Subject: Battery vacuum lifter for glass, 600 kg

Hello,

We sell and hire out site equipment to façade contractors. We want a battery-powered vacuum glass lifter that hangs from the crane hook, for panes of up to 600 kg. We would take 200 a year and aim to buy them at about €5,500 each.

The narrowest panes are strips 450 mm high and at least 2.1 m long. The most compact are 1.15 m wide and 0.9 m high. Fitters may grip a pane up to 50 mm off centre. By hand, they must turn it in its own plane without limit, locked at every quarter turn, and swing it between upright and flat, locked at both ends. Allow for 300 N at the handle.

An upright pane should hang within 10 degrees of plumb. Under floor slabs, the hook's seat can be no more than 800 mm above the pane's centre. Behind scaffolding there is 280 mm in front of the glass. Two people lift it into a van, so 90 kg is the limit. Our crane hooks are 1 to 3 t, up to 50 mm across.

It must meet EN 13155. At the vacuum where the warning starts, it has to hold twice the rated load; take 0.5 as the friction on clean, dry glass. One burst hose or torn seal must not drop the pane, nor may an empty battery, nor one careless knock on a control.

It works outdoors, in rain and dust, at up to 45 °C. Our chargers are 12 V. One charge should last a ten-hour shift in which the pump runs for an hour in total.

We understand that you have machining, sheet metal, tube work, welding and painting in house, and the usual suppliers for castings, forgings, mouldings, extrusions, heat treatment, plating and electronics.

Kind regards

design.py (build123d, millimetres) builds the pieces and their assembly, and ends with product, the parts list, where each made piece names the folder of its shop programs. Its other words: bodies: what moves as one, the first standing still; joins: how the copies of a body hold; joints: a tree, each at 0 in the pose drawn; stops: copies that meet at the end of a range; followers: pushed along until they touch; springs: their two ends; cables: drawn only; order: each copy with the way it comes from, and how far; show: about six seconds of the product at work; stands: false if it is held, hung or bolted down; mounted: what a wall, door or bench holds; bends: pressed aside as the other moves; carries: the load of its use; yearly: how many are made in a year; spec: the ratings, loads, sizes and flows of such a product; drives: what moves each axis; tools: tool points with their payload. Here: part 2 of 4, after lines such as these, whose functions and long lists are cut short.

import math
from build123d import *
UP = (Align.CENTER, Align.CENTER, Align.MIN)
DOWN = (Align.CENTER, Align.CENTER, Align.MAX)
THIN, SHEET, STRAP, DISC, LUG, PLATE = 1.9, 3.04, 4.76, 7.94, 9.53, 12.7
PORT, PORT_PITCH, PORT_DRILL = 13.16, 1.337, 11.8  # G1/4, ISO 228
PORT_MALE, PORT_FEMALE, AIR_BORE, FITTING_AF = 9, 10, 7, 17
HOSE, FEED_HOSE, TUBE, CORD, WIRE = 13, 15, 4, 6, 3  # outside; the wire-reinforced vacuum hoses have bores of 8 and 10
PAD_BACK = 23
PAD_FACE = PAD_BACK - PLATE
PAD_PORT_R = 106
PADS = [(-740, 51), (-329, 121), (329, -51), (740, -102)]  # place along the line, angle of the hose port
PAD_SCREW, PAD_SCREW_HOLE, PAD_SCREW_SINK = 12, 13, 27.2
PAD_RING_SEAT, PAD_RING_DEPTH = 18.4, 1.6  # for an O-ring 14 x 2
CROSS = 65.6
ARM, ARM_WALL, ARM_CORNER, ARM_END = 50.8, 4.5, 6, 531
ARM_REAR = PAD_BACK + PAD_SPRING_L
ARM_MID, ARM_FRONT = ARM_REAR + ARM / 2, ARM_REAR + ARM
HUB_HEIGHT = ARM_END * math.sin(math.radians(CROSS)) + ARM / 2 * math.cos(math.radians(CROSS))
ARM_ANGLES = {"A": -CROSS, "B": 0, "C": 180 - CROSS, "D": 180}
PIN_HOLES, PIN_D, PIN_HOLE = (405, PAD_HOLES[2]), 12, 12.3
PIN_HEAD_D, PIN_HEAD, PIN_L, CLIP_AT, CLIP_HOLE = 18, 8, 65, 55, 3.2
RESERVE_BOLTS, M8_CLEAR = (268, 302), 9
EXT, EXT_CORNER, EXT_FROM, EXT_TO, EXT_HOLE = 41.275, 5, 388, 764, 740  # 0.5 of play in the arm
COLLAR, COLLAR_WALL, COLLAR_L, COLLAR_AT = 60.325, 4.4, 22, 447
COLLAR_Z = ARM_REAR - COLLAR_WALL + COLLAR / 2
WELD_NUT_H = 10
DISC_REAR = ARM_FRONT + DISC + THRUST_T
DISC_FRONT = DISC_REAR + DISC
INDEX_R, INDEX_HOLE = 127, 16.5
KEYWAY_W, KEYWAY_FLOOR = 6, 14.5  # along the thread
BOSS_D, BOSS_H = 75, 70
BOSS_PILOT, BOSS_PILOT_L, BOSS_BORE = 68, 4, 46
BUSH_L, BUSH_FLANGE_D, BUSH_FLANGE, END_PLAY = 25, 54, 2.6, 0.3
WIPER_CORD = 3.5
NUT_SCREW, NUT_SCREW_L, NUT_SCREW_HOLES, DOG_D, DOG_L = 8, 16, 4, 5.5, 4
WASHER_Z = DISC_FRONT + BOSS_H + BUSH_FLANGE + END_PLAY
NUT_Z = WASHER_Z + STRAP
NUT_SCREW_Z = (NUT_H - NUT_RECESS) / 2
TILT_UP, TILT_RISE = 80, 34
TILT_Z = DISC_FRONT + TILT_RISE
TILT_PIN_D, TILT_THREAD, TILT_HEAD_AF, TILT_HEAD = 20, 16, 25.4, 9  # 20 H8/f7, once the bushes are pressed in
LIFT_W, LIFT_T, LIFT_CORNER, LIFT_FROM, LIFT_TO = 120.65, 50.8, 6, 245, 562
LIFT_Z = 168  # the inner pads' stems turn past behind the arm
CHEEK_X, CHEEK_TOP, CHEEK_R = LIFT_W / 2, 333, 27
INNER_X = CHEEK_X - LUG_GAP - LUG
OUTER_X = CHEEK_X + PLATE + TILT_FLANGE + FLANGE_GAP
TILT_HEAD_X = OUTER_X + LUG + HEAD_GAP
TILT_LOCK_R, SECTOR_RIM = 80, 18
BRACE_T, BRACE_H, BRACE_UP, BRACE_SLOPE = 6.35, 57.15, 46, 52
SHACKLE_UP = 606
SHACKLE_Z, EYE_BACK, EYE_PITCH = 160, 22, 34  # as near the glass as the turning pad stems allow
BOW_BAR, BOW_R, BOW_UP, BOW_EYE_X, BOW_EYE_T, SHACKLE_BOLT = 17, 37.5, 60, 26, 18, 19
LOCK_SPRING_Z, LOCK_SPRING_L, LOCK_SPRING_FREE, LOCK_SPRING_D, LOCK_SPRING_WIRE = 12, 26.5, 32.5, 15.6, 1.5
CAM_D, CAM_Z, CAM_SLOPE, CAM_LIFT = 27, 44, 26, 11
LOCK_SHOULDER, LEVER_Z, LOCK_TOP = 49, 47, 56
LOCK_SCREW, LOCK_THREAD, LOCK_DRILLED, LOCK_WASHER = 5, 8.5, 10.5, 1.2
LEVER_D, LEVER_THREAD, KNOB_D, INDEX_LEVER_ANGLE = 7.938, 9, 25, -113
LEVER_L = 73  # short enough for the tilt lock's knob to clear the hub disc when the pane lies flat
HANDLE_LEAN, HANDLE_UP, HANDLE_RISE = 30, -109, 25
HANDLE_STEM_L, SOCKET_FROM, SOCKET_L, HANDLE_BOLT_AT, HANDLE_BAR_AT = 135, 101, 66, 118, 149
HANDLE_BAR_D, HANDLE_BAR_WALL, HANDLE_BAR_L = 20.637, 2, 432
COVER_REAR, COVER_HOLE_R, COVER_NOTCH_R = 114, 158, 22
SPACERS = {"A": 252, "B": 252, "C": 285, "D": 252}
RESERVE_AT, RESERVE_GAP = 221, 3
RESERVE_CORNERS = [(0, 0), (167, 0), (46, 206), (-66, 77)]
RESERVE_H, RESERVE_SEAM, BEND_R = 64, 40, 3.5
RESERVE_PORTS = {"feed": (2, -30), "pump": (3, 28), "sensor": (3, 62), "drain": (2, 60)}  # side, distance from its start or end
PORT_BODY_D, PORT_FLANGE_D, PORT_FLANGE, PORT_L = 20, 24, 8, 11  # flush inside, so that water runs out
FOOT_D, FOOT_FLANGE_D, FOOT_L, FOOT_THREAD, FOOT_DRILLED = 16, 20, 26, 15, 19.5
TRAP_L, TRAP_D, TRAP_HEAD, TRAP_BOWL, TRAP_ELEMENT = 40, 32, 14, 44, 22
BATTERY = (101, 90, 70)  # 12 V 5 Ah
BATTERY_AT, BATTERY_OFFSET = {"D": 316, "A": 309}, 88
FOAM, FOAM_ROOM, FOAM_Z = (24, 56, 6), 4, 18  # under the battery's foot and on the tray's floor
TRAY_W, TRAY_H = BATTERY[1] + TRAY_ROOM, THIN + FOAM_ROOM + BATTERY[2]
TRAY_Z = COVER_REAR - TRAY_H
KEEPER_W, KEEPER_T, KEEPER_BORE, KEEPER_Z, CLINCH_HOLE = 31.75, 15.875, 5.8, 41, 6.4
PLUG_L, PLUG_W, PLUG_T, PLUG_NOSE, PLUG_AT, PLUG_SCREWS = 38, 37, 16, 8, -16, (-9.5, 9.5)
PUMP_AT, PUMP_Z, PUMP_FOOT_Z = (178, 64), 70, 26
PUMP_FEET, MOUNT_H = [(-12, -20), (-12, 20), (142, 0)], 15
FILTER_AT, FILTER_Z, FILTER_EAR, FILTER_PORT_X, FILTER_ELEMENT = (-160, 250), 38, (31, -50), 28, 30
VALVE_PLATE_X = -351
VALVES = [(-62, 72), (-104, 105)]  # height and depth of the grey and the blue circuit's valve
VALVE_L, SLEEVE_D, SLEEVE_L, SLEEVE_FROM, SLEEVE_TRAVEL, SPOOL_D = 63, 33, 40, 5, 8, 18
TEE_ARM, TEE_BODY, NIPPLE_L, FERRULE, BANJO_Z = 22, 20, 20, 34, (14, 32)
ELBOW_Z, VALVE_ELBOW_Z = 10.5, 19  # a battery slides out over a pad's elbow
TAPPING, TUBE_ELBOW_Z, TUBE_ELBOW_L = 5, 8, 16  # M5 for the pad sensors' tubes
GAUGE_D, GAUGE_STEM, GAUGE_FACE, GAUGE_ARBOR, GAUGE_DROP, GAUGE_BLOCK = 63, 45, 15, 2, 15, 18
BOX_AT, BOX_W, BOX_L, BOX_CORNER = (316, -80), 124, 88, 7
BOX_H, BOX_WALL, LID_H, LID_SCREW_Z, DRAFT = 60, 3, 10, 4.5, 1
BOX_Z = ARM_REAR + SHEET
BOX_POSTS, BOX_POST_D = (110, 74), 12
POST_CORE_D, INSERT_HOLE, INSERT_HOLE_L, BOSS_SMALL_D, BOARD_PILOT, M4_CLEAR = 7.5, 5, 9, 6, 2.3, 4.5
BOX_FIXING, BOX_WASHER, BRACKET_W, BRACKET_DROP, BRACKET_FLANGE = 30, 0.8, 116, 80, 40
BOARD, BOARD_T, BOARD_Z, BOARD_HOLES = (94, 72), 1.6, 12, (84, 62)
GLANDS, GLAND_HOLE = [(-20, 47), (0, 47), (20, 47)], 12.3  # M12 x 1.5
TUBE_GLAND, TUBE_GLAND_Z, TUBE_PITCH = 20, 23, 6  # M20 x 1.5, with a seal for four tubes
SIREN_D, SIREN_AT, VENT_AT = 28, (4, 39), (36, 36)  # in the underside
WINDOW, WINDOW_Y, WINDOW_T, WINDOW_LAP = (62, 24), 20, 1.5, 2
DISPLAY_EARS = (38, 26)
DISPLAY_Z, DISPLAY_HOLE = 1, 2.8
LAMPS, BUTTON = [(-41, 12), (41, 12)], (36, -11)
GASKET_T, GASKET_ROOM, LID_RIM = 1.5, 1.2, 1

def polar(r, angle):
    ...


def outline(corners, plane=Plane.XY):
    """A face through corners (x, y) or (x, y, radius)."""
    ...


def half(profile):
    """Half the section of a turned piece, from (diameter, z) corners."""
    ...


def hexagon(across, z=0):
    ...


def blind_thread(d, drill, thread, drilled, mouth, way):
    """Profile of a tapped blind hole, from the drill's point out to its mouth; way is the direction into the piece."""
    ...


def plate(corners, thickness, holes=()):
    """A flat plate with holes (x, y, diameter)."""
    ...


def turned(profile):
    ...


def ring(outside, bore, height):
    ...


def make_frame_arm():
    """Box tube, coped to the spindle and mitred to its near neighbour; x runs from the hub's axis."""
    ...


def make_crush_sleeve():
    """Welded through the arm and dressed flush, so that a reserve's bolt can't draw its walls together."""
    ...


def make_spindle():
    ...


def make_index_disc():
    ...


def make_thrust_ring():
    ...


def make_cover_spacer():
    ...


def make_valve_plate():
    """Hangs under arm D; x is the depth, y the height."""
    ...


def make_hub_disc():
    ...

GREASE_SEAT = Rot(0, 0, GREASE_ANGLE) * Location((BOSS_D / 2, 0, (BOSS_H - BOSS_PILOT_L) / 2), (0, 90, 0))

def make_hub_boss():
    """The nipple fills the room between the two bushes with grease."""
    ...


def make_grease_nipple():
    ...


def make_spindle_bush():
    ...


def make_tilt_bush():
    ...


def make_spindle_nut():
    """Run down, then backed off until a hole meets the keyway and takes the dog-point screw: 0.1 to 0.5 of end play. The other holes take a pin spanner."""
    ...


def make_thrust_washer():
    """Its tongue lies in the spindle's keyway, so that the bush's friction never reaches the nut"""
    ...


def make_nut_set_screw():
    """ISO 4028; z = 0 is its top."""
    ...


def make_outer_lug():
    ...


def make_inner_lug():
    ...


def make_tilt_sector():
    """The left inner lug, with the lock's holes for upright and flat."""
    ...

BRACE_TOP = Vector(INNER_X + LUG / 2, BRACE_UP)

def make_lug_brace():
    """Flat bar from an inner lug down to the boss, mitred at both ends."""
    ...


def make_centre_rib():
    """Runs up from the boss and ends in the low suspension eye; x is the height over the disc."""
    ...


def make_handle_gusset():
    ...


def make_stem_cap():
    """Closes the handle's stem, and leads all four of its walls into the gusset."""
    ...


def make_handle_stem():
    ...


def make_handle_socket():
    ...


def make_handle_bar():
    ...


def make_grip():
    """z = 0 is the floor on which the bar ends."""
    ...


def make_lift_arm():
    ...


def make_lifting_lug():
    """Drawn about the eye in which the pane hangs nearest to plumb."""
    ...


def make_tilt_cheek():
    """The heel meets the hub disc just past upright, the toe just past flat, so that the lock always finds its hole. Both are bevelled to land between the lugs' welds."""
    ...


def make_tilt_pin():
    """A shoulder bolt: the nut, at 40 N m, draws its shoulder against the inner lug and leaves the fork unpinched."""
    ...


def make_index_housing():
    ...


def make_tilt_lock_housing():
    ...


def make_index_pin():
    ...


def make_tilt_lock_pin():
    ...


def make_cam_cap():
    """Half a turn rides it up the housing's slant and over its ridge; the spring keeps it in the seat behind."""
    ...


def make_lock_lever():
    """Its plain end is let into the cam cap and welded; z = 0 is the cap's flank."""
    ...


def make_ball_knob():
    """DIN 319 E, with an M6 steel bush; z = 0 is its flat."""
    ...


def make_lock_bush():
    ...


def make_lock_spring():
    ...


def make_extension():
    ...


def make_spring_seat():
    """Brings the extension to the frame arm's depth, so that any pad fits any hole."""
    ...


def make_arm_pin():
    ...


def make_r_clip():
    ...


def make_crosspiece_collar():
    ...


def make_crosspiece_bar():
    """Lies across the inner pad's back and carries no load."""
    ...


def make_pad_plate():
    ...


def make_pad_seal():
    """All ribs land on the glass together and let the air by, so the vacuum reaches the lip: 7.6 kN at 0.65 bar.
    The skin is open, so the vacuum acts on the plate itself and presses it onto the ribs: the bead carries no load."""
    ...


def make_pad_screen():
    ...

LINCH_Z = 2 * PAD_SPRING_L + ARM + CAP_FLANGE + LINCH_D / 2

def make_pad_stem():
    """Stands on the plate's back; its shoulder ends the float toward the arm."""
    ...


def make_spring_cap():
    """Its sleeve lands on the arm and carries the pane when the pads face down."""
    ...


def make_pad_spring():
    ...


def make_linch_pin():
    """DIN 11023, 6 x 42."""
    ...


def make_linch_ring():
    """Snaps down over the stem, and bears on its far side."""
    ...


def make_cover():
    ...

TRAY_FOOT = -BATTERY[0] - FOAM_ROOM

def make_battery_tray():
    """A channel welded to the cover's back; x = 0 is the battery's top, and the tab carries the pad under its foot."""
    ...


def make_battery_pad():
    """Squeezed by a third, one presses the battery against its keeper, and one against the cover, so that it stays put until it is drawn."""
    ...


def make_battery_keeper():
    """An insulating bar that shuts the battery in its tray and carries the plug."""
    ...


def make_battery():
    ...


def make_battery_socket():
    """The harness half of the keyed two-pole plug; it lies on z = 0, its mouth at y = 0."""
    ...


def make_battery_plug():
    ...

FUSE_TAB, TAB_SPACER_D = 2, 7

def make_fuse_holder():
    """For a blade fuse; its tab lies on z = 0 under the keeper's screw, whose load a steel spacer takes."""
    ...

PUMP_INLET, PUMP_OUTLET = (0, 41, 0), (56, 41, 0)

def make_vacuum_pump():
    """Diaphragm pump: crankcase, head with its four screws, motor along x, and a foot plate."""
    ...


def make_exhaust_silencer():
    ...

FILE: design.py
def make_rubber_mount():
    """15 x 15, M4: tapped at z = 0, the stud at its other end."""
    return turned([(0, 7), (4, 7), (4, 1), (6, 1), (6, 0), (15, 0), (15, MOUNT_H), (4, MOUNT_H), (4, MOUNT_H + 10), (0, MOUNT_H + 10)])


def weld_stud(length):
    return turned([(0, 0), (5.5, 0), (5.5, 0.8), (4, 0.8), (4, length), (0, length)])


def make_short_weld_stud():
    return weld_stud(6)


def make_weld_stud():
    return weld_stud(10)


def make_filter_head():
    """Ports along x, the bowl toward -y, and a bracket that lies on the cover."""
    with BuildPart() as part:
        with Locations(Location((0, -14, 0), (-90, 0, 0))):
            Cylinder(25, 34, align=UP)
            with Locations((0, 0, 34)):
                Cylinder(18, 12, align=UP)
                with PolarLocations(18, 8):
                    Cylinder(3, 12, align=UP)
        Cylinder(11, 2 * FILTER_PORT_X, rotation=(0, 90, 0))
        with Locations((0, -2, FILTER_Z)):
            Box(24, 22, FILTER_Z - 20, align=DOWN)
        x, y = FILTER_EAR
        extrude(outline([(-14, 9), (-x - 8, y + 8, 6), (-x - 8, y - 8, 6), (x + 8, y - 8, 6), (x + 8, y + 8, 6), (14, 9)], Plane.XY.offset(FILTER_Z)), 2, dir=(0, 0, -1))
        with Locations((-x, y), (x, y)):
            Hole(2.9)
        for side in (-1, 1):
            with Locations(Location((side * FILTER_PORT_X, 0, 0), (0, side * 90, 0))):
                Cylinder(PORT / 2, PORT_FEMALE, align=DOWN, mode=Mode.SUBTRACT)
    return part.part


def make_filter_bowl():
    return turned([(40, 0), (45, 0), (40, 55, 10), (0, 55), (0, 52), (35, 52, 8)])


def filter_cup(d, length):
    return turned([(d - 6, 0), (d, 0), (d, length), (0, length), (0, length - 3), (d - 6, length - 3)])


def make_filter_element():
    return filter_cup(24, FILTER_ELEMENT)


# ---------------------------------------------------------------- reserves: drawn about the inner corner at the arm

def reserve_side(k, at):
    """A place on the outside of side k, z pointing out; a negative distance counts from the side's end."""
    a, b = Vector(RESERVE_CORNERS[k]), Vector(RESERVE_CORNERS[(k + 1) % 4])
    way = (b - a).normalized()
    return Plane(origin=(a if at > 0 else b) + way * at, x_dir=way, z_dir=(way.Y, -way.X, 0)).location


RESERVE_SEAMS = [reserve_side(0, -RESERVE_SEAM), reserve_side(2, RESERVE_SEAM)]
RESERVE_FEET = [reserve_side(0, r - RESERVE_AT) for r in RESERVE_BOLTS]
RESERVE_OUTLINE = [(*corner, BEND_R + SHEET) for corner in RESERVE_CORNERS]


def reserve_wall(mode):
    """The wall's ring, parted at its two butt seams."""
    a, b = RESERVE_SEAMS
    parting = [(a * Pos(0, 0, 20)), (a * Pos(0, 0, -10)), (b * Pos(0, 0, -10)), (b * Pos(0, 0, 20)), Pos(50, 260), Pos(260, -20)]
    with BuildSketch() as sketch:
        add(outline(RESERVE_OUTLINE))
        offset(amount=-SHEET, mode=Mode.SUBTRACT)
        add(outline([(p.position.X, p.position.Y) for p in parting]), mode=mode)
    return sketch.sketch


def make_reserve_outer_wall():
    with BuildPart() as part:
        extrude(reserve_wall(Mode.INTERSECT), RESERVE_H / 2, both=True)
    return part.part


def make_reserve_inner_wall():
    with BuildPart() as part:
        extrude(reserve_wall(Mode.SUBTRACT), RESERVE_H / 2, both=True)
        with Locations(*[reserve_side(*port) for port in RESERVE_PORTS.values()]):
            Cylinder((PORT_BODY_D + 0.3) / 2, 4 * SHEET, mode=Mode.SUBTRACT)
        with Locations(*RESERVE_FEET):
            Cylinder((FOOT_D + 0.3) / 2, 4 * SHEET, mode=Mode.SUBTRACT)
    return part.part


def make_reserve_plate():
    return plate(RESERVE_OUTLINE, SHEET)


RESERVE_PORT_PROFILE = [(PORT, PORT_FLANGE - PORT_L), (PORT_BODY_D - 1, PORT_FLANGE - PORT_L), (PORT_BODY_D, PORT_FLANGE - PORT_L + 0.5), (PORT_BODY_D, 0),
                        (PORT_FLANGE_D, 0), (PORT_FLANGE_D, PORT_FLANGE), (PORT, PORT_FLANGE)]
RESERVE_FOOT_PROFILE = [*blind_thread(8, 6.8, FOOT_THREAD, FOOT_DRILLED, RESERVE_GAP, -1), (FOOT_FLANGE_D, RESERVE_GAP), (FOOT_FLANGE_D, 0), (FOOT_D, 0),
                        (FOOT_D, RESERVE_GAP - FOOT_L + 0.5), (FOOT_D - 1, RESERVE_GAP - FOOT_L), (0, RESERVE_GAP - FOOT_L)]


def make_reserve_port():
    return turned(RESERVE_PORT_PROFILE)


def make_reserve_foot():
    """Tapped blind, so that the bolt never opens the reserve."""
    return turned(RESERVE_FOOT_PROFILE)


# ---------------------------------------------------------------- valves, gauges and fittings: G1/4, the male thread below z = 0; thread sealant seals and clocks each

MALE = [(0, -PORT_MALE), (PORT, -PORT_MALE), (PORT, 0), (0, 0)]


def ferrule(start, end, hose=HOSE):
    """A crimped hose end along z, sized to its hose."""
    return [(0, start), (hose - 2, start), (hose - 2, end - 18), (hose + 2, end - 18), (hose + 2, end - 1), (hose + 0.5, end), (0, end)]


def hose_tail(hose):
    with BuildPart() as part:
        revolve(half(MALE), Axis.Z)
        extrude(hexagon(FITTING_AF), 6)
        revolve(half(ferrule(6, FERRULE - 8, hose)), Axis.Z)
        Hole(AIR_BORE / 2)
    return part.part


def make_hose_tail():
    return hose_tail(HOSE)


def make_feed_tail():
    return hose_tail(FEED_HOSE)


def hose_elbow(centre, hose, female):
    """Its body swivels on the hexagon."""
    with BuildPart() as part:
        extrude(hexagon(FITTING_AF), 11 if female else 4)
        Cylinder(7, centre, align=UP)
        with Locations((0, 0, centre)):
            Sphere(hose / 2 + 1)
        add(turned(ferrule(0, FERRULE, hose)).moved(Location((0, 0, centre), (0, 90, 0))))
        if female:
            Cylinder(PORT / 2, PORT_FEMALE, align=UP, mode=Mode.SUBTRACT)
        else:
            revolve(half(MALE), Axis.Z)
        with Locations((0, 0, centre + 4)):
            Cylinder(AIR_BORE / 2 + 0.5, 2 * FERRULE, align=DOWN, mode=Mode.SUBTRACT)
        with Locations(Location((0, 0, centre), (0, 90, 0))):
            Cylinder(AIR_BORE / 2, FERRULE, align=UP, mode=Mode.SUBTRACT)
    return part.part


def make_hose_elbow():
    return hose_elbow(ELBOW_Z, HOSE, False)


def make_valve_elbow():
    return hose_elbow(VALVE_ELBOW_Z, FEED_HOSE, True)


def make_tube_elbow():
    with BuildPart() as part:
        Cylinder(TAPPING / 2, 4, align=DOWN)
        extrude(hexagon(8), 3)
        Cylinder(3.8, TUBE_ELBOW_Z + 4.5, align=UP)
        with Locations(Location((0, 0, TUBE_ELBOW_Z), (0, 90, 0))):
            Cylinder(4.2, TUBE_ELBOW_L, align=UP)
            Cylinder(TUBE / 2, TUBE_ELBOW_L, align=UP, mode=Mode.SUBTRACT)
        with Locations((0, 0, TUBE_ELBOW_Z + 1)):
            Cylinder(1.2, TUBE_ELBOW_L, align=DOWN, mode=Mode.SUBTRACT)
    return part.part


def make_drain_plug():
    return socket_screw(PORT, PORT_MALE, [(PORT, 0), (18, 0), (18, 3.5), (17, 4), (0, 4)], 6)


TRAP_BOWL_SEAT = Location((TRAP_HEAD, 0, TRAP_L / 2), (0, 90, 0))


def make_trap_head():
    """Screwed into a reserve. Air from the pads comes in at the top, into the bowl, and leaves through the element."""
    with BuildPart() as part:
        revolve(half(MALE), Axis.Z)
        Cylinder(10, TRAP_L, align=UP)
        with Locations(TRAP_BOWL_SEAT):
            Cylinder(TRAP_D / 2 + 1, TRAP_HEAD + 12, align=DOWN)
            Cylinder(AIR_BORE / 2, TRAP_HEAD, align=DOWN, mode=Mode.SUBTRACT)
            with Locations((-10.5, 0)):
                Cylinder(2.5, TRAP_HEAD, align=DOWN, mode=Mode.SUBTRACT)
        with Locations((0, 0, TRAP_L)):
            Cylinder(PORT / 2, PORT_FEMALE, align=DOWN, mode=Mode.SUBTRACT)
        with Locations((0, 0, TRAP_L / 2 + 4)):
            Cylinder(AIR_BORE / 2 + 0.5, TRAP_L, align=DOWN, mode=Mode.SUBTRACT)
    return part.part


def make_trap_bowl():
    return turned([(TRAP_D - 5, 0), (TRAP_D, 0), (TRAP_D - 2, TRAP_BOWL, 8), (0, TRAP_BOWL), (0, TRAP_BOWL - 2.5), (TRAP_D - 7, TRAP_BOWL - 2.5, 6)])


def make_trap_element():
    """Water-repellent, so that water stays in the bowl however the frame is turned."""
    return filter_cup(14, TRAP_ELEMENT)


def make_twin_banjo():
    with BuildPart() as part:
        revolve(half(MALE), Axis.Z)
        Cylinder(9.5, 42, align=UP)
        extrude(hexagon(FITTING_AF, 42), 5)
        for z in BANJO_Z:
            add(turned(ferrule(0, FERRULE)).moved(Location((0, 0, z), (0, 90, 0))))
            with Locations(Location((0, 0, z), (0, 90, 0))):
                Cylinder(AIR_BORE / 2, FERRULE, align=UP, mode=Mode.SUBTRACT)
        with Locations((0, 0, 38)):
            Cylinder(AIR_BORE / 2 + 0.5, 50, align=DOWN, mode=Mode.SUBTRACT)
    return part.part


# Each circuit's pad sensor is tapped in beside its gauge, on the pads' side of the valve
GREY_TAPPING, BLUE_TAPPING = Location((0, 0, -TEE_BODY / 2), (180, 0, 0)), Location((0, -GAUGE_BLOCK / 2, GAUGE_DROP), (90, 0, 0))


def make_gauge_elbow():
    with BuildPart() as part:
        revolve(half(MALE), Axis.Z)
        Box(GAUGE_BLOCK, GAUGE_BLOCK, GAUGE_DROP + 10, align=UP)
        fillet(part.edges().filter_by(Axis.X).group_by(Axis.Z)[-1], 5)
        with Locations(Location((0, 0, GAUGE_DROP), (0, 90, 0))):
            Cylinder(8.5, TEE_ARM, align=UP)
            Cylinder(AIR_BORE / 2, TEE_ARM, align=UP, mode=Mode.SUBTRACT)
        with Locations(Location((TEE_ARM, 0, GAUGE_DROP), (0, 90, 0))):
            Cylinder(PORT / 2, PORT_FEMALE, align=DOWN, mode=Mode.SUBTRACT)
        with Locations((0, 0, GAUGE_DROP + 5)):
            Cylinder(AIR_BORE / 2 + 0.5, 35, align=DOWN, mode=Mode.SUBTRACT)
        with Locations(BLUE_TAPPING):
            Cylinder(TAPPING / 2, GAUGE_BLOCK / 2, align=DOWN, mode=Mode.SUBTRACT)
    return part.part


def manifold(angles, tapping=None):
    with BuildPart() as part:
        Box(TEE_BODY, TEE_BODY, TEE_BODY)
        chamfer(part.edges(), 1)
        for angle in angles:
            with Locations(Rot(0, 0, angle) * Location((TEE_ARM, 0, 0), (0, 90, 0))):
                Cylinder(8.8, TEE_ARM - TEE_BODY / 2, align=DOWN)
                Cylinder(PORT / 2, PORT_FEMALE, align=DOWN, mode=Mode.SUBTRACT)
                Cylinder(AIR_BORE / 2, TEE_ARM - 3, align=DOWN, mode=Mode.SUBTRACT)
        Box(10, 10, 10, mode=Mode.SUBTRACT)
        if tapping:
            with Locations(tapping):
                Cylinder(TAPPING / 2, TEE_BODY / 2, align=DOWN, mode=Mode.SUBTRACT)
    return part.part


def make_manifold_tee():
    return manifold((0, 180, 270), GREY_TAPPING)


def make_manifold_cross():
    return manifold((0, 90, 180, 270))


def adapter(length):
    """Male below, female above."""
    with BuildPart() as part:
        revolve(half(MALE), Axis.Z)
        extrude(hexagon(FITTING_AF), length)
        with Locations((0, 0, length)):
            Cylinder(PORT / 2, PORT_FEMALE, align=DOWN, mode=Mode.SUBTRACT)
        Hole(AIR_BORE / 2)
    return part.part


CHECK_L = 30


def make_check_valve():
    return adapter(CHECK_L)


def make_long_nipple():
    return adapter(NIPPLE_L)


def make_tube_fitting():
    with BuildPart() as part:
        revolve(half(MALE), Axis.Z)
        extrude(hexagon(FITTING_AF), 5)
        Cylinder(5, 12, align=UP)
        Hole(2)
    return part.part


def make_valve_body():
    """3/2 hand slide valve; the long thread passes through the valve plate."""
    stop = SLEEVE_FROM + SLEEVE_L + SLEEVE_TRAVEL
    with BuildPart() as part:
        revolve(half([(0, -STRAP - PORT_MALE), (PORT, -STRAP - PORT_MALE), (PORT, 0), (SPOOL_D, 0), (SPOOL_D, VALVE_L), (PORT, VALVE_L),
                      (PORT, VALVE_L + PORT_MALE), (0, VALVE_L + PORT_MALE)]), Axis.Z)
        extrude(hexagon(22), SLEEVE_FROM)
        extrude(hexagon(22, stop), VALVE_L - stop)
        Hole(AIR_BORE / 2)
    return part.part


def make_valve_sleeve():
    grooves = [p for z in (4, 9, 14) for p in ((SLEEVE_D, z), (SLEEVE_D - 3, z + 0.5), (SLEEVE_D - 3, z + 2), (SLEEVE_D, z + 2.5))]
    return turned([(SPOOL_D + 0.1, 0), (SLEEVE_D - 2, 0), (SLEEVE_D, 1), *grooves, (SLEEVE_D, SLEEVE_L - 1), (SLEEVE_D - 2, SLEEVE_L), (SPOOL_D + 0.1, SLEEVE_L)])


def make_gauge_case():
    """The dial faces +z; the stem points to -x."""
    with BuildPart() as part:
        revolve(half([(0, -10), (GAUGE_D - 2, -10, 3), (GAUGE_D - 2, GAUGE_FACE - 3), (GAUGE_D, GAUGE_FACE - 3), (GAUGE_D, GAUGE_FACE + 4, 2),
                      (GAUGE_D - 8, GAUGE_FACE + 4), (GAUGE_D - 8, GAUGE_FACE + 3.5), (GAUGE_D - 6, GAUGE_FACE + 3.5), (GAUGE_D - 6, GAUGE_FACE - 1),
                      (GAUGE_ARBOR, GAUGE_FACE - 1), (GAUGE_ARBOR, GAUGE_FACE + 1.4), (0, GAUGE_FACE + 1.4)]), Axis.Z)
        with Locations((-GAUGE_STEM, 0)):
            Box(20, 14, 14, align=(Align.MIN, Align.CENTER, Align.CENTER))
            Cylinder(PORT / 2, PORT_MALE, rotation=(0, 90, 0), align=DOWN)
    return part.part


def make_gauge_dial():
    with BuildPart() as part:
        Cylinder(GAUGE_D / 2 - 3, 1, align=DOWN)
        with BuildSketch():
            with PolarLocations(23, 21, -45, 270, endpoint=True):
                Rectangle(5, 0.8)
        extrude(amount=-0.4, mode=Mode.SUBTRACT)
        Hole(GAUGE_ARBOR / 2)
    return part.part


def make_gauge_needle():
    with BuildPart() as part:
        extrude(outline([(-9, -1.6), (23, -0.5), (23, 0.5), (-9, 1.6)]), 0.8)
        Cylinder(3, 1.4, align=UP)
        Hole(GAUGE_ARBOR / 2)
    return part.part


def make_gauge_lens():
    return turned([(0, 2), (GAUGE_D - 6, 2), (GAUGE_D - 6, 3.5), (0, 3.5)])


# ---------------------------------------------------------------- control box: a stock enclosure, ordered with its holes and window cut

BRACKET_X = BOX_AT[0]
BRACKET_FIXING = BOX_AT[1] + ARM / 2


def make_box_bracket():
    """An angle under arm B, on the reserve's two bolts; y = 0 is the arm's underside."""
    section = [(-BRACKET_DROP, 0), (0, 0, BEND_R + SHEET), (0, BRACKET_FLANGE), (-SHEET, BRACKET_FLANGE), (-SHEET, SHEET, BEND_R), (-BRACKET_DROP, SHEET)]
    with BuildPart() as part:
        extrude(outline(section, Plane.YZ), BRACKET_W / 2, both=True)
        with Locations(*[Location((r - BRACKET_X, 0, ARM / 2), (90, 0, 0)) for r in RESERVE_BOLTS]):
            Hole(M8_CLEAR / 2)
        with Locations((-BOX_FIXING, BRACKET_FIXING), (BOX_FIXING, BRACKET_FIXING)):
            Hole(M4_CLEAR / 2)
    return part.part


def box_outline(plane):
    with BuildSketch(plane) as sketch:
        RectangleRounded(BOX_W, BOX_L, BOX_CORNER)
    return sketch.sketch


def box_room(plane):
    """The inside of box, gasket and lid at their joint: clear of the corner posts."""
    with BuildSketch(plane) as sketch:
        Rectangle(BOX_W - 2 * BOX_WALL, BOX_L - 2 * BOX_WALL)
        with GridLocations(BOX_POSTS[0] + BOX_POST_D, BOX_POSTS[1] + BOX_POST_D, 2, 2):
            RectangleRounded(2 * BOX_POST_D, 2 * BOX_POST_D, BOX_POST_D / 2, mode=Mode.SUBTRACT)
    return sketch.sketch


def drafted_pin(d, height, draft=DRAFT):
    return turned([(0, 0), (d, 0), (d - 2 * height * math.tan(math.radians(draft)), height), (0, height)])


def left_wall(y, z):
    """A place on the outside of the box's drafted wall, z pointing out."""
    return Pos(-BOX_W / 2, y, BOX_H) * Rot(0, -DRAFT, 0) * Pos(0, 0, z - BOX_H) * Rot(0, -90, 0)


def underside(x, z):
    return Pos(x, -BOX_L / 2, BOX_H) * Rot(DRAFT, 0, 0) * Pos(0, 0, z - BOX_H) * Rot(90, 0, 0)


BOX_JOINT = Plane(origin=(0, 0, BOX_H), x_dir=(1, 0, 0), z_dir=(0, 0, -1))
GLAND_SEATS, TUBE_SEAT, SIREN_SEAT, VENT_SEAT = [left_wall(*gland) for gland in GLANDS], left_wall(0, TUBE_GLAND_Z), underside(*SIREN_AT), underside(*VENT_AT)


def make_control_box():
    with BuildPart() as part:
        extrude(box_outline(BOX_JOINT), BOX_H, taper=DRAFT)
        extrude(box_room(BOX_JOINT), BOX_H - BOX_WALL, taper=DRAFT, mode=Mode.SUBTRACT)
        with Locations((0, 0, BOX_WALL)):
            with GridLocations(*BOARD_HOLES, 2, 2):
                add(drafted_pin(BOSS_SMALL_D, BOARD_Z - BOX_WALL))
                Cylinder(BOARD_PILOT / 2, BOARD_Z, align=UP, mode=Mode.SUBTRACT)
        with GridLocations(*BOX_POSTS, 2, 2):  # the posts are cored from the back
            add(drafted_pin(POST_CORE_D, BOX_H - INSERT_HOLE_L - BOX_WALL), mode=Mode.SUBTRACT)
        with Locations(BOX_JOINT):
            with GridLocations(*BOX_POSTS, 2, 2):
                add(drafted_pin(INSERT_HOLE, INSERT_HOLE_L, 0.6), mode=Mode.SUBTRACT)
        with Locations((-BOX_FIXING, 0), (BOX_FIXING, 0)):
            Hole(M4_CLEAR / 2)
        for seats, d in (([*GLAND_SEATS, VENT_SEAT], GLAND_HOLE), ([TUBE_SEAT], TUBE_GLAND + 0.3), ([SIREN_SEAT], SIREN_D + 0.4)):
            with Locations(*seats):
                Cylinder(d / 2, 3 * BOX_WALL, mode=Mode.SUBTRACT)
    return part.part


SIREN_L = 18


def make_siren():
    """A sealed panel sounder that faces out of the box; its two tabs are inside."""
    with BuildPart() as part:
        revolve(half([(0, -SIREN_L), (SIREN_D, -SIREN_L), (SIREN_D, 0), (SIREN_D + 6, 0), (SIREN_D + 6, 3), (SIREN_D + 3, 4.5), (8, 4.5), (8, 1), (0, 1)]), Axis.Z)
        with Locations((-4, 0, -SIREN_L), (4, 0, -SIREN_L)):
            Box(0.6, 2.8, 4, align=DOWN)
    return part.part


def make_vent_plug():
    """Its membrane keeps water out and the box at the atmosphere's pressure, against which the sensors read."""
    with BuildPart() as part:
        revolve(half([(6, -8), (12, -8), (12, 3), (15, 3), (14, 5), (0, 5), (0, 2), (6, 2)]), Axis.Z)
        with BuildSketch():
            add(hexagon(16))
            Circle(3, mode=Mode.SUBTRACT)
        extrude(amount=3)
    return part.part


DISPLAY_FIXINGS = [(side * DISPLAY_EARS[0], DISPLAY_EARS[1]) for side in (-1, 1)]


def make_control_lid():
    with BuildPart() as part:
        extrude(box_outline(Plane.XY), LID_H, taper=DRAFT)
        fillet(part.edges().group_by(Axis.Z)[-1], 1.5)
        with BuildSketch():  # the rim lands on the box and limits the gasket's squeeze
            RectangleRounded(BOX_W - 2 * LID_RIM, BOX_L - 2 * LID_RIM, BOX_CORNER - LID_RIM)
        extrude(amount=GASKET_ROOM, mode=Mode.SUBTRACT)
        extrude(box_room(Plane.XY), LID_H - BOX_WALL, taper=DRAFT, mode=Mode.SUBTRACT)
        with Locations((0, WINDOW_Y)):
            Box(*WINDOW, 2 * LID_H, mode=Mode.SUBTRACT)
        with Locations((0, WINDOW_Y, LID_H)):
            Box(WINDOW[0] + 2 * WINDOW_LAP, WINDOW[1] + 2 * WINDOW_LAP, WINDOW_T, align=DOWN, mode=Mode.SUBTRACT)
        with Locations(*DISPLAY_FIXINGS):
            Hole(DISPLAY_HOLE / 2)
        with Locations(Location((0, 0, LID_H), (180, 0, 0))):
            with GridLocations(*BOX_POSTS, 2, 2):
                add(drafted_pin(8, LID_H - LID_SCREW_Z), mode=Mode.SUBTRACT)
                Hole(M4_CLEAR / 2)
        with Locations(*LAMPS):
            Hole(1.6)
        with Locations(BUTTON):
            Hole(GLAND_HOLE / 2)
    return part.part


def make_lid_gasket():
    with BuildPart() as part:
        with BuildSketch():
            RectangleRounded(BOX_W - 2 * LID_RIM - 0.4, BOX_L - 2 * LID_RIM - 0.4, BOX_CORNER - LID_RIM)
            add(box_room(Plane.XY), mode=Mode.SUBTRACT)
            with GridLocations(*BOX_POSTS, 2, 2):
                Circle(2.25, mode=Mode.SUBTRACT)
        extrude(amount=GASKET_T)
    return part.part


def make_display_window():
    with BuildPart() as part:
        Box(WINDOW[0] + 2 * WINDOW_LAP - 0.5, WINDOW[1] + 2 * WINDOW_LAP - 0.5, WINDOW_T, align=UP)
    return part.part


def make_display():
    with BuildPart() as part:
        Box(WINDOW[0] + 2, WINDOW[1] + 2, BOARD_T, align=DOWN)
        with Locations((0, DISPLAY_EARS[1] - WINDOW_Y)):
            Box(2 * DISPLAY_EARS[0] + 8, 10, BOARD_T, align=DOWN)
        Box(WINDOW[0] - 1, WINDOW[1] - 1, 5.5, align=UP)
        with Locations(*[(x, y - WINDOW_Y) for x, y in DISPLAY_FIXINGS]):
            Hole(DISPLAY_HOLE / 2)
    return part.part


def make_control_board():
    with BuildPart() as part:
        with BuildSketch():
            Rectangle(*BOARD)
            with GridLocations(*BOARD_HOLES, 2, 2):
                Circle(1.6, mode=Mode.SUBTRACT)
        extrude(amount=BOARD_T)
    return part.part


def make_power_button():
    """Latching, for a 12 mm panel hole."""
    with BuildPart() as part:
        revolve(half([(0, -14), (12, -14), (12, 0), (15, 0), (14, 1.5), (9, 1.5), (9, 3, 1), (0, 3)]), Axis.Z)
        with Locations((-2, 0, -14), (2, 0, -14)):
            Box(2, 0.6, 5, align=DOWN)
    return part.part


def make_lamp():
    with BuildPart() as part:
        revolve(half([(0, 0), (3.8, 0), (3.8, 1), (3, 1), (3, 5.2, 1.4), (0, 5.2)]), Axis.Z)
        with Locations((-1.25, 0), (1.25, 0)):
            Box(0.5, 0.5, 4, align=DOWN)
    return part.part


def make_cable_gland():
    with BuildPart() as part:
        revolve(half([(0, -8), (12, -8), (12, 5.5), (16.7, 5.5), (16.7, 17), (12, 22), (0, 22)]), Axis.Z)
        extrude(hexagon(15), 3.5)
        Hole(3.25)
    return part.part


def make_tube_gland():
    with BuildPart() as part:
        revolve(half([(0, -8), (TUBE_GLAND, -8), (TUBE_GLAND, 6), (24, 6), (24, 19), (19, 24), (0, 24)]), Axis.Z)
        extrude(hexagon(24), 4)
        with GridLocations(TUBE_PITCH, TUBE_PITCH, 2, 2):
            Hole(TUBE / 2 + 0.1)
    return part.part


# ---------------------------------------------------------------- shackle and hook: the bow about the shackle's bolt, the hook about the bow's crown

def make_shackle_bow():
    with BuildPart() as part:
        with BuildLine() as path:
            waist = Vector(polar(BOW_R, -32)) + Vector(0, BOW_UP)
            leg = Line((BOW_EYE_X, 12), (BOW_EYE_X, 20))
            neck = TangentArc(leg @ 1, waist, tangent=(0, 1))
            TangentArc(neck @ 1, (-waist.X, waist.Y), tangent=neck % 1)
            mirror([leg, neck], about=Plane.YZ)
        with BuildSketch(Plane(origin=leg @ 0, z_dir=(0, 1, 0))):
            Circle(BOW_BAR / 2)
        sweep(path=path.wire())
        eye = turned([(0, -BOW_EYE_T / 2), (40, -BOW_EYE_T / 2, 6), (40, BOW_EYE_T / 2, 6), (0, BOW_EYE_T / 2)])
        with Locations(*[Location((side * BOW_EYE_X, 0, 0), (0, 90, 0)) for side in (-1, 1)]):
            add(eye)
        with Locations(Rot(0, 90, 0)):
            Cylinder((SHACKLE_BOLT + 0.6) / 2, 4 * BOW_EYE_X, mode=Mode.SUBTRACT)
    return part.part


BOW_W = 2 * BOW_EYE_X + BOW_EYE_T
SHACKLE_NUT_H, SPLIT_PIN_AT = 14, BOW_W + 17


def make_shackle_bolt():
    with BuildPart() as part:
        extrude(hexagon(28), 13)
        revolve(half([(0, 0), (SHACKLE_BOLT, 0), (SHACKLE_BOLT, -BOW_W - 24), (SHACKLE_BOLT - 4, -BOW_W - 26), (0, -BOW_W - 26)]), Axis.Z)
        with Locations(Location((0, 0, -SPLIT_PIN_AT), (90, 0, 0))):
            Hole(2)
    return part.part


def make_shackle_nut():
    with BuildPart() as part:
        extrude(hexagon(28), SHACKLE_NUT_H)
        Hole(SHACKLE_BOLT / 2)
    return part.part


def make_split_pin():
    """Its legs are opened under the bolt."""
    with BuildPart() as part:
        with Locations((0, 2)):
            Cylinder(1.9, 26, rotation=(90, 0, 0))
        for side in (-1, 1):
            with Locations(Location((side * 0.9, -10.5, 0), (90, side * 25, 0))):
                Cylinder(0.9, 7, align=UP)
        with Locations((0, 16)):
            Torus(3, 1.2)
    return part.part


def make_crane_hook():
    """The bowl of the crane's hook; its saddle touches the shackle's crown at the origin."""
    saddle = 14
    sections = [(-21, 22, 100, 5), (-22, 8, 85, 7.5), (-19, -4, 60, 10), (-11, -12, 30, 12.5), (0, -saddle, 0, saddle), (14, -10, -35, saddle),
                (25, 3, -70, 13.5), (27, 20, -92, 12.5), (24, 36, -103, 12), (20, 51, -105, 12)]
    with BuildPart() as part:
        for z, y, lean, radius in sections:
            with BuildSketch(Location((0, y, z), (lean, 0, 0))):
                Circle(radius)
        loft()
    return part.part


# ---------------------------------------------------------------- standard fasteners

def hex_bolt(d, length, across, head):
    with BuildPart() as part:
        extrude(hexagon(across), head)
        Cylinder(d / 2, length, align=DOWN)
    return part.part


def socket_screw(d, length, head, key):
    """head: its profile, from the shank outward and up to the axis."""
    top = head[-1][1]
    with BuildPart() as part:
        revolve(half([(0, -length), (d, -length), *head]), Axis.Z)
        extrude(hexagon(key, top), -0.5 * d, mode=Mode.SUBTRACT)
    return part.part


def cap_screw(d, length, head, key):
    return socket_screw(d, length, [(d, 0), (head, 0), (head, 0.9 * d), (0.9 * head, d), (0, d)], key)


def pan_screw(d, length, head, height):
    with BuildPart() as part:
        revolve(half([(0, -length), (d, -length), (d, 0), (head, 0), (head, height, height / 2), (0, height)]), Axis.Z)
        with Locations((0, 0, height)):
            Box(0.6 * head, 0.7, height / 2, align=DOWN, mode=Mode.SUBTRACT)
            Box(0.7, 0.6 * head, height / 2, align=DOWN, mode=Mode.SUBTRACT)
    return part.part


def nut(d, across, height, collar=0):
    with BuildPart() as part:
        extrude(hexagon(across), height)
        if collar:
            Cylinder(0.46 * across, collar, align=UP)
        Hole(d / 2)
    return part.part


def o_ring(bore, cord):
    with BuildPart() as part:
        Torus((bore + cord) / 2, cord / 2)
    return part.part


# ---------------------------------------------------------------- places

HUB = Location((0, 0, HUB_HEIGHT), (90, 0, 0))
FLIP, TO_RIGHT, TO_LEFT, TO_TOP, TO_FOOT = Rot(180, 0, 0), Rot(0, 90, 0), Rot(0, -90, 0), Rot(-90, 0, 0), Rot(90, 0, 0)


def at(x, y, z, turn=0):
    return HUB * Pos(x, y, z) * Rot(0, 0, turn)


def on_arm(arm, along, across, z):
    return HUB * Rot(0, 0, ARM_ANGLES[arm]) * Pos(along, across, z)


def edgewise(x, y, z):
    """For a plate that stands on edge: its x is the depth, and its thickness runs to the left from x."""
    return at(x, y, z) * TO_LEFT


def spot(place, x=0, y=0, z=0):
    return [round(v, 3) for v in (place * Pos(x, y, z)).position]


def way(place, x=0, y=0, z=0):
    return [round(v, 5) for v in ((place * Pos(x, y, z)).position - place.position).normalized()]


def hand(arm):
    """Arms B and D lie the other way up, so that each mitre meets its neighbour's."""
    return FLIP if arm in "BD" else Location()


LEVEL = "DB"
pads = [at(x, 0, 0, turn) for x, turn in PADS]
stems = [at(x, 0, PAD_BACK, turn) for (x, _), turn in zip(PADS, (155, 70, 10, 25))]
pad_elbows = [pad * Pos(PAD_PORT_R, 0, PAD_BACK) * Rot(0, 0, hose - turn) for pad, (_, turn), hose in zip(pads, PADS, (28, 115, -35, -135))]
arm_pins = [on_arm(arm, r, side * ARM / 2, ARM_MID) * (TO_TOP if side > 0 else TO_FOOT) * Rot(0, 0, -side * turn)
            for arm, side in zip(LEVEL, (-1, 1)) for r, turn in zip(PIN_HOLES, (90, 50))]
collars = [on_arm(arm, COLLAR_AT, 0, COLLAR_Z) for arm in LEVEL]
tilt_sides = [at(0, TILT_UP, TILT_Z) * turn for turn in (TO_LEFT, TO_RIGHT)]
locks = [at(INDEX_R, 0, DISC_FRONT, INDEX_LEVER_ANGLE), edgewise(-CHEEK_X - PLATE, TILT_UP + TILT_LOCK_R, TILT_Z) * Rot(0, 0, -90)]
levers = [lock * Pos(CAM_D / 2, 0, LEVER_Z) * TO_RIGHT for lock in locks]
braces = [at(side * BRACE_TOP.X, BRACE_TOP.Y, DISC_FRONT + BRACE_H / 2, turn) * flip
          for side, turn, flip in ((1, 180 + BRACE_SLOPE, Location()), (-1, -BRACE_SLOPE, FLIP))]
handle = at(0, HANDLE_UP, DISC_FRONT + HANDLE_RISE) * Rot(90 - HANDLE_LEAN, 0, 0)
bar_ends = [handle * Pos(side * HANDLE_BAR_L / 2, 0, HANDLE_BAR_AT) * turn for side, turn in ((-1, TO_RIGHT), (1, TO_LEFT))]
shackle = at(0, SHACKLE_UP, SHACKLE_Z)
spindle_nut = at(0, 0, NUT_Z)
nipples = [at(0, 0, DISC_FRONT) * GREASE_SEAT, *[side * Pos(0, 0, TILT_HEAD_X + TILT_HEAD) for side in tilt_sides]]
reserves = [on_arm(arm, RESERVE_AT, 0, ARM_MID) * flip * Pos(0, ARM / 2 + RESERVE_GAP) for arm, flip in (("A", FLIP), ("B", Location()))]
ports = {name: [reserve * reserve_side(*port) * Pos(0, 0, PORT_FLANGE) for reserve in reserves] for name, port in RESERVE_PORTS.items()}
traps = [port * Rot(0, 0, 180) for port in ports["feed"]]
feed_tails = [trap * Pos(0, 0, TRAP_L) for trap in traps]
check_elbows = [port * Pos(0, 0, CHECK_L) * Rot(0, 0, 180) for port in ports["pump"]]
reserve_bolts = [*[on_arm("A", r, ARM / 2 + 1.6, ARM_MID) * TO_TOP for r in RESERVE_BOLTS], *[on_arm("B", r, -ARM / 2 - SHEET, ARM_MID) * TO_FOOT for r in RESERVE_BOLTS]]

trays = [on_arm(arm, BATTERY_AT[arm], side * BATTERY_OFFSET, TRAY_Z) for arm, side in (("D", -1), ("A", 1))]
keepers = [tray * Pos(KEEPER_T / 2, 0, KEEPER_Z) * turn for tray, turn in zip(trays, (FLIP, Location()))]  # y points away from the arm
batteries = [tray * Pos(0, 0, TRAY_H - BATTERY[2] / 2) for tray in trays]
plugs = [keeper * Pos(KEEPER_T / 2, 0) * TO_RIGHT for keeper in keepers]
fuses = [keeper * Pos(0, TRAY_W / 2 + THIN) * TO_TOP * Rot(0, 0, turn) for keeper, turn in zip(keepers, (180, 0))]
pump = on_arm("C", *PUMP_AT, PUMP_Z)
pump_tail = pump * Pos(*PUMP_INLET) * TO_LEFT
mounts = [pump * Pos(x, y, COVER_REAR - PUMP_Z) * FLIP for x, y in PUMP_FEET]
air_filter = at(0, 0, COVER_REAR - FILTER_Z, -CROSS / 2) * Pos(*FILTER_AT)
filter_studs = [air_filter * Pos(side * FILTER_EAR[0], FILTER_EAR[1], FILTER_Z) * FLIP for side in (-1, 1)]
filter_outlet = air_filter * Pos(-FILTER_PORT_X, 0) * TO_LEFT * Rot(0, 0, -125)
filter_inlet = air_filter * Pos(FILTER_PORT_X, 0) * TO_RIGHT * Rot(0, 0, -90)
valves = [at(VALVE_PLATE_X, y, z) * TO_RIGHT for y, z in VALVES]
nipple = valves[0] * Pos(0, 0, -STRAP - NIPPLE_L)
valve_elbows = [valves[1] * Pos(0, 0, -STRAP) * FLIP * Rot(0, 0, 90), nipple * FLIP * Rot(0, 0, 90)]
manifolds = [at(VALVE_PLATE_X + VALVE_L + TEE_ARM, y, z) for y, z in VALVES]
grey_banjo = manifolds[0] * Pos(0, -TEE_ARM) * TO_FOOT * Rot(0, 0, -22)
blue_tails = [manifolds[1] * Pos(0, TEE_ARM) * TO_TOP, manifolds[1] * Pos(TEE_ARM, 0) * TO_RIGHT]
gauge_elbow = manifolds[1] * Pos(0, -TEE_ARM) * TO_FOOT
tube_elbows = [manifolds[0] * GREY_TAPPING, gauge_elbow * BLUE_TAPPING * Rot(0, 0, -25)]
gauges = [manifolds[0] * Pos(TEE_ARM + GAUGE_STEM, 0), manifolds[1] * Pos(TEE_ARM + GAUGE_STEM, -TEE_ARM - GAUGE_DROP)]
box = at(*BOX_AT, BOX_Z)
lid = box * Pos(0, 0, BOX_H)
board = box * Pos(0, 0, BOARD_Z)
glands = [box * seat for seat in GLAND_SEATS]
tube_gland, siren, vent = box * TUBE_SEAT, box * SIREN_SEAT, box * VENT_SEAT
display_fixings = [lid * Pos(x, y) for x, y in DISPLAY_FIXINGS]
box_fixings = [box * Pos(x, 0) for x in (-BOX_FIXING, BOX_FIXING)]
cover_screws = [on_arm(arm, r, 0, COVER_REAR + SHEET) for arm, r in SPACERS.items()]

if __name__ == "__main__":
    frame_arm, spacer, extension, seat, arm_pin, r_clip = make_frame_arm(), make_cover_spacer(), make_extension(), make_spring_seat(), make_arm_pin(), make_r_clip()
    collar, cross_bar, cheek, outer_lug, brace = make_crosspiece_collar(), make_crosspiece_bar(), make_tilt_cheek(), make_outer_lug(), make_lug_brace()
    spindle_bush, tilt_bush, tilt_pin, grip = make_spindle_bush(), make_tilt_bush(), make_tilt_pin(), make_grip()
    cam_cap, lever, knob, lock_spring = make_cam_cap(), make_lock_lever(), make_ball_knob(), make_lock_spring()
    pad_plate, pad_seal, stem, spring_cap, pad_spring, linch_pin = make_pad_plate(), make_pad_seal(), make_pad_stem(), make_spring_cap(), make_pad_spring(), make_linch_pin()
    outer_wall, inner_wall, reserve_plate, reserve_port, reserve_foot = make_reserve_outer_wall(), make_reserve_inner_wall(), make_reserve_plate(), make_reserve_port(), make_reserve_foot()
    tray, keeper, battery, socket, plug, fuse = make_battery_tray(), make_battery_keeper(), make_battery(), make_battery_socket(), make_battery_plug(), make_fuse_holder()
    tail, elbow, valve_elbow, banjo, check, tube_fitting = make_hose_tail(), make_hose_elbow(), make_valve_elbow(), make_twin_banjo(), make_check_valve(), make_tube_fitting()
    valve_body, sleeve, case, dial, needle, lens = make_valve_body(), make_valve_sleeve(), make_gauge_case(), make_gauge_dial(), make_gauge_needle(), make_gauge_lens()
    linch_ring, mount, short_stud, stud, gland, lamp = make_linch_ring(), make_rubber_mount(), make_short_weld_stud(), make_weld_stud(), make_cable_gland(), make_lamp()
    pad_screw = socket_screw(PAD_SCREW, 30, [(PAD_SCREW, -7.44), (26.88, 0), (0, 0)], 8)
    cover_screw = socket_screw(6, 12, [(6, 0), (10.5, 0), (10.5, 0.5), (8.5, 2.2), (4.8, 3.3), (0, 3.3)], 4)
    lock_screw, lock_washer = socket_screw(LOCK_SCREW, 8, [(5, 0), (9.5, 0), (9.5, 0.4), (7.6, 1.8), (3.8, 2.75), (0, 2.75)], 3), ring(15, 5.3, LOCK_WASHER)
    reserve_bolt, clamp_bolt, box_screw, box_washer = hex_bolt(8, 65, 13, 5.3), hex_bolt(12, 20, 18, 7.5), pan_screw(4, 14, 8, 3.1), ring(9, 4.3, BOX_WASHER)
    board_screw, display_screw, battery_pad, tab_spacer = pan_screw(2.9, 9.5, 5.5, 2.4), pan_screw(2.5, 16, 5, 2.1), make_battery_pad(), ring(TAB_SPACER_D, 5.3, FUSE_TAB)
    keeper_screw, plug_screw, lid_screw = cap_screw(5, 100, 8.5, 4), cap_screw(3, 25, 5.5, 2.5), cap_screw(4, 12, 7, 3)
    tilt_nut, m4_nut, weld_nut, pad_ring = nut(16, 24, 14.8, 19.6), nut(4, 7, 3.2, 5), nut(12, 19, WELD_NUT_H), o_ring(14, 2)
    cover_washer, m8_washer, insert = ring(18, 6.4, 1.6), ring(16, 8.4, 1.6), turned([(4, 0), (4, -8), (5, -8), (5, 0)])
    gland_nut, crush_sleeve, lock_bush = nut(12, 15, 3), make_crush_sleeve(), make_lock_bush()
    grease_nipple, pad_screen, feed_tail, tube_elbow, drain_plug = make_grease_nipple(), make_pad_screen(), make_feed_tail(), make_tube_elbow(), make_drain_plug()
    trap_head, trap_element, trap_bowl = make_trap_head(), make_trap_element(), make_trap_bowl()
    display_spacer, display_nut = ring(5, DISPLAY_HOLE, LID_H - BOX_WALL - DISPLAY_Z), nut(2.5, 5, 2)
    clinch_nut = turned([(5, -0.9), (CLINCH_HOLE, -0.9), (CLINCH_HOLE, 0), (8.7, 0), (8.7, 2), (5, 2)])

    assembly = Compound(children=[
        shackle * Pos(0, BOW_UP + BOW_R - BOW_BAR / 2) * make_crane_hook(),  # Crane hook-1
        shackle * make_shackle_bow(),  # Shackle bow-1
        shackle * Pos(BOW_W / 2, 0) * TO_RIGHT * make_shackle_bolt(),  # Shackle bolt-1
        shackle * Pos(-BOW_W / 2, 0) * TO_LEFT * make_shackle_nut(),  # Shackle nut-1
        shackle * Pos(BOW_W / 2 - SPLIT_PIN_AT, 0) * TO_RIGHT * make_split_pin(),  # Split pin-1

        at(0, LIFT_FROM, LIFT_Z) * make_lift_arm(),  # Lift arm-1
        edgewise(PLATE / 2, SHACKLE_UP, SHACKLE_Z) * make_lifting_lug(),  # Lifting lug-1
        *[edgewise(x, TILT_UP, TILT_Z) * cheek for x in (-CHEEK_X, CHEEK_X + PLATE)],  # Tilt cheek
        *[side * Pos(0, 0, CHEEK_X + PLATE) * tilt_bush for side in tilt_sides],  # Tilt bush
        *[side * Pos(0, 0, TILT_HEAD_X) * tilt_pin for side in tilt_sides],  # Tilt pin
        *[side * Pos(0, 0, INNER_X) * FLIP * tilt_nut for side in tilt_sides],  # Tilt nut

        at(0, 0, DISC_REAR) * make_hub_disc(),  # Hub disc-1
        at(0, 0, DISC_FRONT) * make_hub_boss(),  # Hub boss-1
        *[edgewise(x, TILT_UP, TILT_Z) * outer_lug for x in (-OUTER_X, OUTER_X + LUG)],  # Outer lug
        edgewise(-INNER_X, TILT_UP, TILT_Z) * make_tilt_sector(),  # Tilt sector-1
        edgewise(INNER_X + LUG, TILT_UP, TILT_Z) * make_inner_lug(),  # Inner lug-1
        *[place * brace for place in braces],  # Lug brace
        edgewise(PLATE / 2, 0, DISC_FRONT) * make_centre_rib(),  # Centre rib-1
        edgewise(DISC / 2, 0, DISC_FRONT) * make_handle_gusset(),  # Handle gusset-1
        handle * make_stem_cap(),  # Stem cap-1
        handle * make_handle_stem(),  # Handle stem-1
        handle * Pos(0, 0, SOCKET_FROM) * make_handle_socket(),  # Handle socket-1
        bar_ends[0] * make_handle_bar(),  # Handle bar-1
        *[end * grip for end in bar_ends],  # Grip
        handle * Pos(-ARM / 2, 0, HANDLE_BOLT_AT) * TO_LEFT * cap_screw(6, 60, 10, 5),  # Handle screw-1
        handle * Pos(ARM / 2, 0, HANDLE_BOLT_AT) * TO_RIGHT * nut(6, 10, 5.2, 7),  # Handle nut-1
        *[place * spindle_bush for place in (at(0, 0, DISC_FRONT - BOSS_PILOT_L) * FLIP, at(0, 0, DISC_FRONT + BOSS_H))],  # Spindle bush
        *[place * grease_nipple for place in nipples],  # Grease nipple

        locks[0] * make_index_housing(),  # Index housing-1
        locks[1] * make_tilt_lock_housing(),  # Tilt lock housing-1
        *[lock * Pos(0, 0, -pilot) * lock_bush for lock, pilot in zip(locks, (DISC, PLATE))],  # Lock bush
        locks[0] * make_index_pin(),  # Index pin-1
        locks[1] * make_tilt_lock_pin(),  # Tilt lock pin-1
        *[lock * Pos(0, 0, LOCK_SPRING_Z) * lock_spring for lock in locks],  # Lock spring
        *[lock * cam_cap for lock in locks],  # Cam cap
        *[lock * Pos(0, 0, LOCK_TOP) * lock_washer for lock in locks],  # Lock washer
        *[lock * Pos(0, 0, LOCK_TOP + LOCK_WASHER) * lock_screw for lock in locks],  # Lock screw
        *[place * lever for place in levers],  # Lock lever
        *[place * Pos(0, 0, LEVER_L) * knob for place in levers],  # Ball knob

        at(0, 0, ARM_REAR) * make_spindle(),  # Spindle-1
        *[on_arm(arm, 0, 0, ARM_MID) * hand(arm) * frame_arm for arm in ARM_ANGLES],  # Frame arm
        *[on_arm(arm, r, -ARM / 2, ARM_MID) * TO_TOP * crush_sleeve for arm in "AB" for r in RESERVE_BOLTS],  # Crush sleeve
        at(0, 0, ARM_FRONT) * make_index_disc(),  # Index disc-1
        *[on_arm(arm, r, 0, ARM_FRONT) * spacer for arm, r in SPACERS.items()],  # Cover spacer
        edgewise(VALVE_PLATE_X, 0, 0) * make_valve_plate(),  # Valve plate-1
        at(0, 0, ARM_FRONT + DISC) * make_thrust_ring(),  # Thrust ring-1
        at(0, 0, (DISC_FRONT + BOSS_H + WASHER_Z) / 2) * o_ring(BUSH_FLANGE_D, WIPER_CORD),  # Wiper ring-1
        at(0, 0, WASHER_Z) * make_thrust_washer(),  # Thrust washer-1
        spindle_nut * make_spindle_nut(),  # Spindle nut-1
        spindle_nut * Pos(KEYWAY_FLOOR + NUT_SCREW_L, 0, NUT_SCREW_Z) * TO_RIGHT * make_nut_set_screw(),  # Nut set screw-1

        *[on_arm(arm, EXT_FROM, 0, ARM_MID) * extension for arm in LEVEL],  # Extension
        *[on_arm(arm, EXT_HOLE, 0, z) * seat for arm in LEVEL for z in (ARM_MID - EXT / 2 - STRAP, ARM_MID + EXT / 2)],  # Spring seat
        *[place * arm_pin for place in arm_pins],  # Arm pin
        *[place * Pos(0, 0, -CLIP_AT) * r_clip for place in arm_pins],  # R-clip
        *[place * collar for place in collars],  # Crosspiece collar
        *[place * Pos(0, 0, -COLLAR / 2) * cross_bar for place in collars],  # Crosspiece bar
        *[place * Pos(0, 0, COLLAR / 2) * weld_nut for place in collars],  # Weld nut
        *[on_arm(arm, COLLAR_AT, 0, ARM_FRONT + 20) * clamp_bolt for arm in LEVEL],  # Clamp bolt

        *[pad * Pos(0, 0, PAD_FACE) * pad_plate for pad in pads],  # Pad plate
        *[pad * pad_seal for pad in pads],  # Pad seal
        *[pad * Pos(PAD_PORT_R, 0, PAD_FACE) * pad_screen for pad in pads],  # Pad screen
        *[place * stem for place in stems],  # Pad stem
        *[pad * Pos(0, 0, PAD_FACE + 0.16) * FLIP * pad_screw for pad in pads],  # Pad screw
        *[pad * Pos(0, 0, PAD_BACK - PAD_RING_DEPTH / 2) * pad_ring for pad in pads],  # Stem O-ring
        *[pad * Pos(0, 0, z) * pad_spring for z in (PAD_BACK, ARM_FRONT) for pad in pads],  # Pad spring
        *[pad * Pos(0, 0, ARM_FRONT) * spring_cap for pad in pads],  # Spring cap
        *[place * Pos(0, 0, LINCH_Z) * linch_pin for place in stems],  # Linch pin
        *[place * Pos(0, 0, LINCH_Z) * linch_ring for place in stems],  # Linch ring
        *[place * elbow for place in (*pad_elbows, *check_elbows, filter_outlet)],  # Hose elbow

        *[place * inner_wall for place in reserves],  # Reserve inner wall
        *[place * outer_wall for place in reserves],  # Reserve outer wall
        *[place * Pos(0, 0, z) * reserve_plate for place in reserves for z in (-RESERVE_H / 2 - SHEET, RESERVE_H / 2)],  # Reserve plate
        *[place * reserve_side(*port) * reserve_port for place in reserves for port in RESERVE_PORTS.values()],  # Reserve port
        *[place * foot * reserve_foot for place in reserves for foot in RESERVE_FEET],  # Reserve foot
        *[place * reserve_bolt for place in reserve_bolts],  # Reserve bolt
        *[place * FLIP * m8_washer for place in reserve_bolts[:2]],  # Reserve washer
        *[place * check for place in ports["pump"]],  # Check valve
        *[place * tube_fitting for place in ports["sensor"]],  # Tube fitting
        *[place * drain_plug for place in ports["drain"]],  # Drain plug
        *[place * trap_head for place in traps],  # Trap head
        *[place * TRAP_BOWL_SEAT * trap_element for place in traps],  # Trap element
        *[place * TRAP_BOWL_SEAT * trap_bowl for place in traps],  # Trap bowl
        *[place * feed_tail for place in feed_tails],  # Feed tail
        *[place * tail for place in (*blue_tails, pump_tail)],  # Hose tail

        at(0, 0, COVER_REAR) * make_cover(),  # Cover-1
        *[place * cover_washer for place in cover_screws],  # Cover washer
        *[place * Pos(0, 0, 1.6) * cover_screw for place in cover_screws],  # Cover screw
        *[place * tray for place in trays],  # Battery tray
        *[place * Pos(0, -TRAY_W / 2 - THIN) * TO_FOOT * clinch_nut for place in keepers],  # Clinch nut
        *[place * seat * battery_pad for place in trays for seat in (Pos(TRAY_FOOT, 0, FOAM_Z) * TO_RIGHT, Pos(-BATTERY[0] / 2, 0, THIN) * Rot(0, 0, 90))],  # Battery pad
        *[place * battery for place in batteries],  # Battery
        *[place * keeper for place in keepers],  # Battery keeper
        *[place * Pos(0, 0, FUSE_TAB) * keeper_screw for place in fuses],  # Keeper screw
        *[place * fuse for place in fuses],  # Fuse holder
        *[place * tab_spacer for place in fuses],  # Tab spacer
        *[place * socket for place in plugs],  # Battery socket
        *[place * plug for place in plugs],  # Battery plug
        *[place * Pos(x, PLUG_AT, PLUG_T) * plug_screw for place in plugs for x in PLUG_SCREWS],  # Socket screw
        pump * make_vacuum_pump(),  # Vacuum pump-1
        pump * Pos(*PUMP_OUTLET) * TO_RIGHT * make_exhaust_silencer(),  # Exhaust silencer-1
        *[place * short_stud for place in mounts],  # Short weld stud
        *[place * mount for place in mounts],  # Rubber mount
        *[place * stud for place in filter_studs],  # Weld stud
        *[place * m4_nut for place in (*[m * Pos(0, 0, MOUNT_H + 3) for m in mounts], *[s * Pos(0, 0, 2) for s in filter_studs])],  # Stud nut
        air_filter * make_filter_head(),  # Filter head-1
        air_filter * Pos(0, -14) * TO_FOOT * make_filter_element(),  # Filter element-1
        air_filter * Pos(0, -14) * TO_FOOT * make_filter_bowl(),  # Filter bowl-1
        *[place * banjo for place in (filter_inlet, grey_banjo)],  # Twin banjo

        *[place * valve_body for place in valves],  # Valve body
        *[place * Pos(0, 0, SLEEVE_FROM) * sleeve for place in valves],  # Valve sleeve
        nipple * make_long_nipple(),  # Long nipple-1
        *[place * valve_elbow for place in valve_elbows],  # Valve elbow
        manifolds[0] * make_manifold_tee(),  # Manifold tee-1
        manifolds[1] * make_manifold_cross(),  # Manifold cross-1
        gauge_elbow * make_gauge_elbow(),  # Gauge elbow-1
        *[place * tube_elbow for place in tube_elbows],  # Tube elbow
        *[place * case for place in gauges],  # Gauge case
        *[place * Pos(0, 0, GAUGE_FACE) * dial for place in gauges],  # Gauge dial
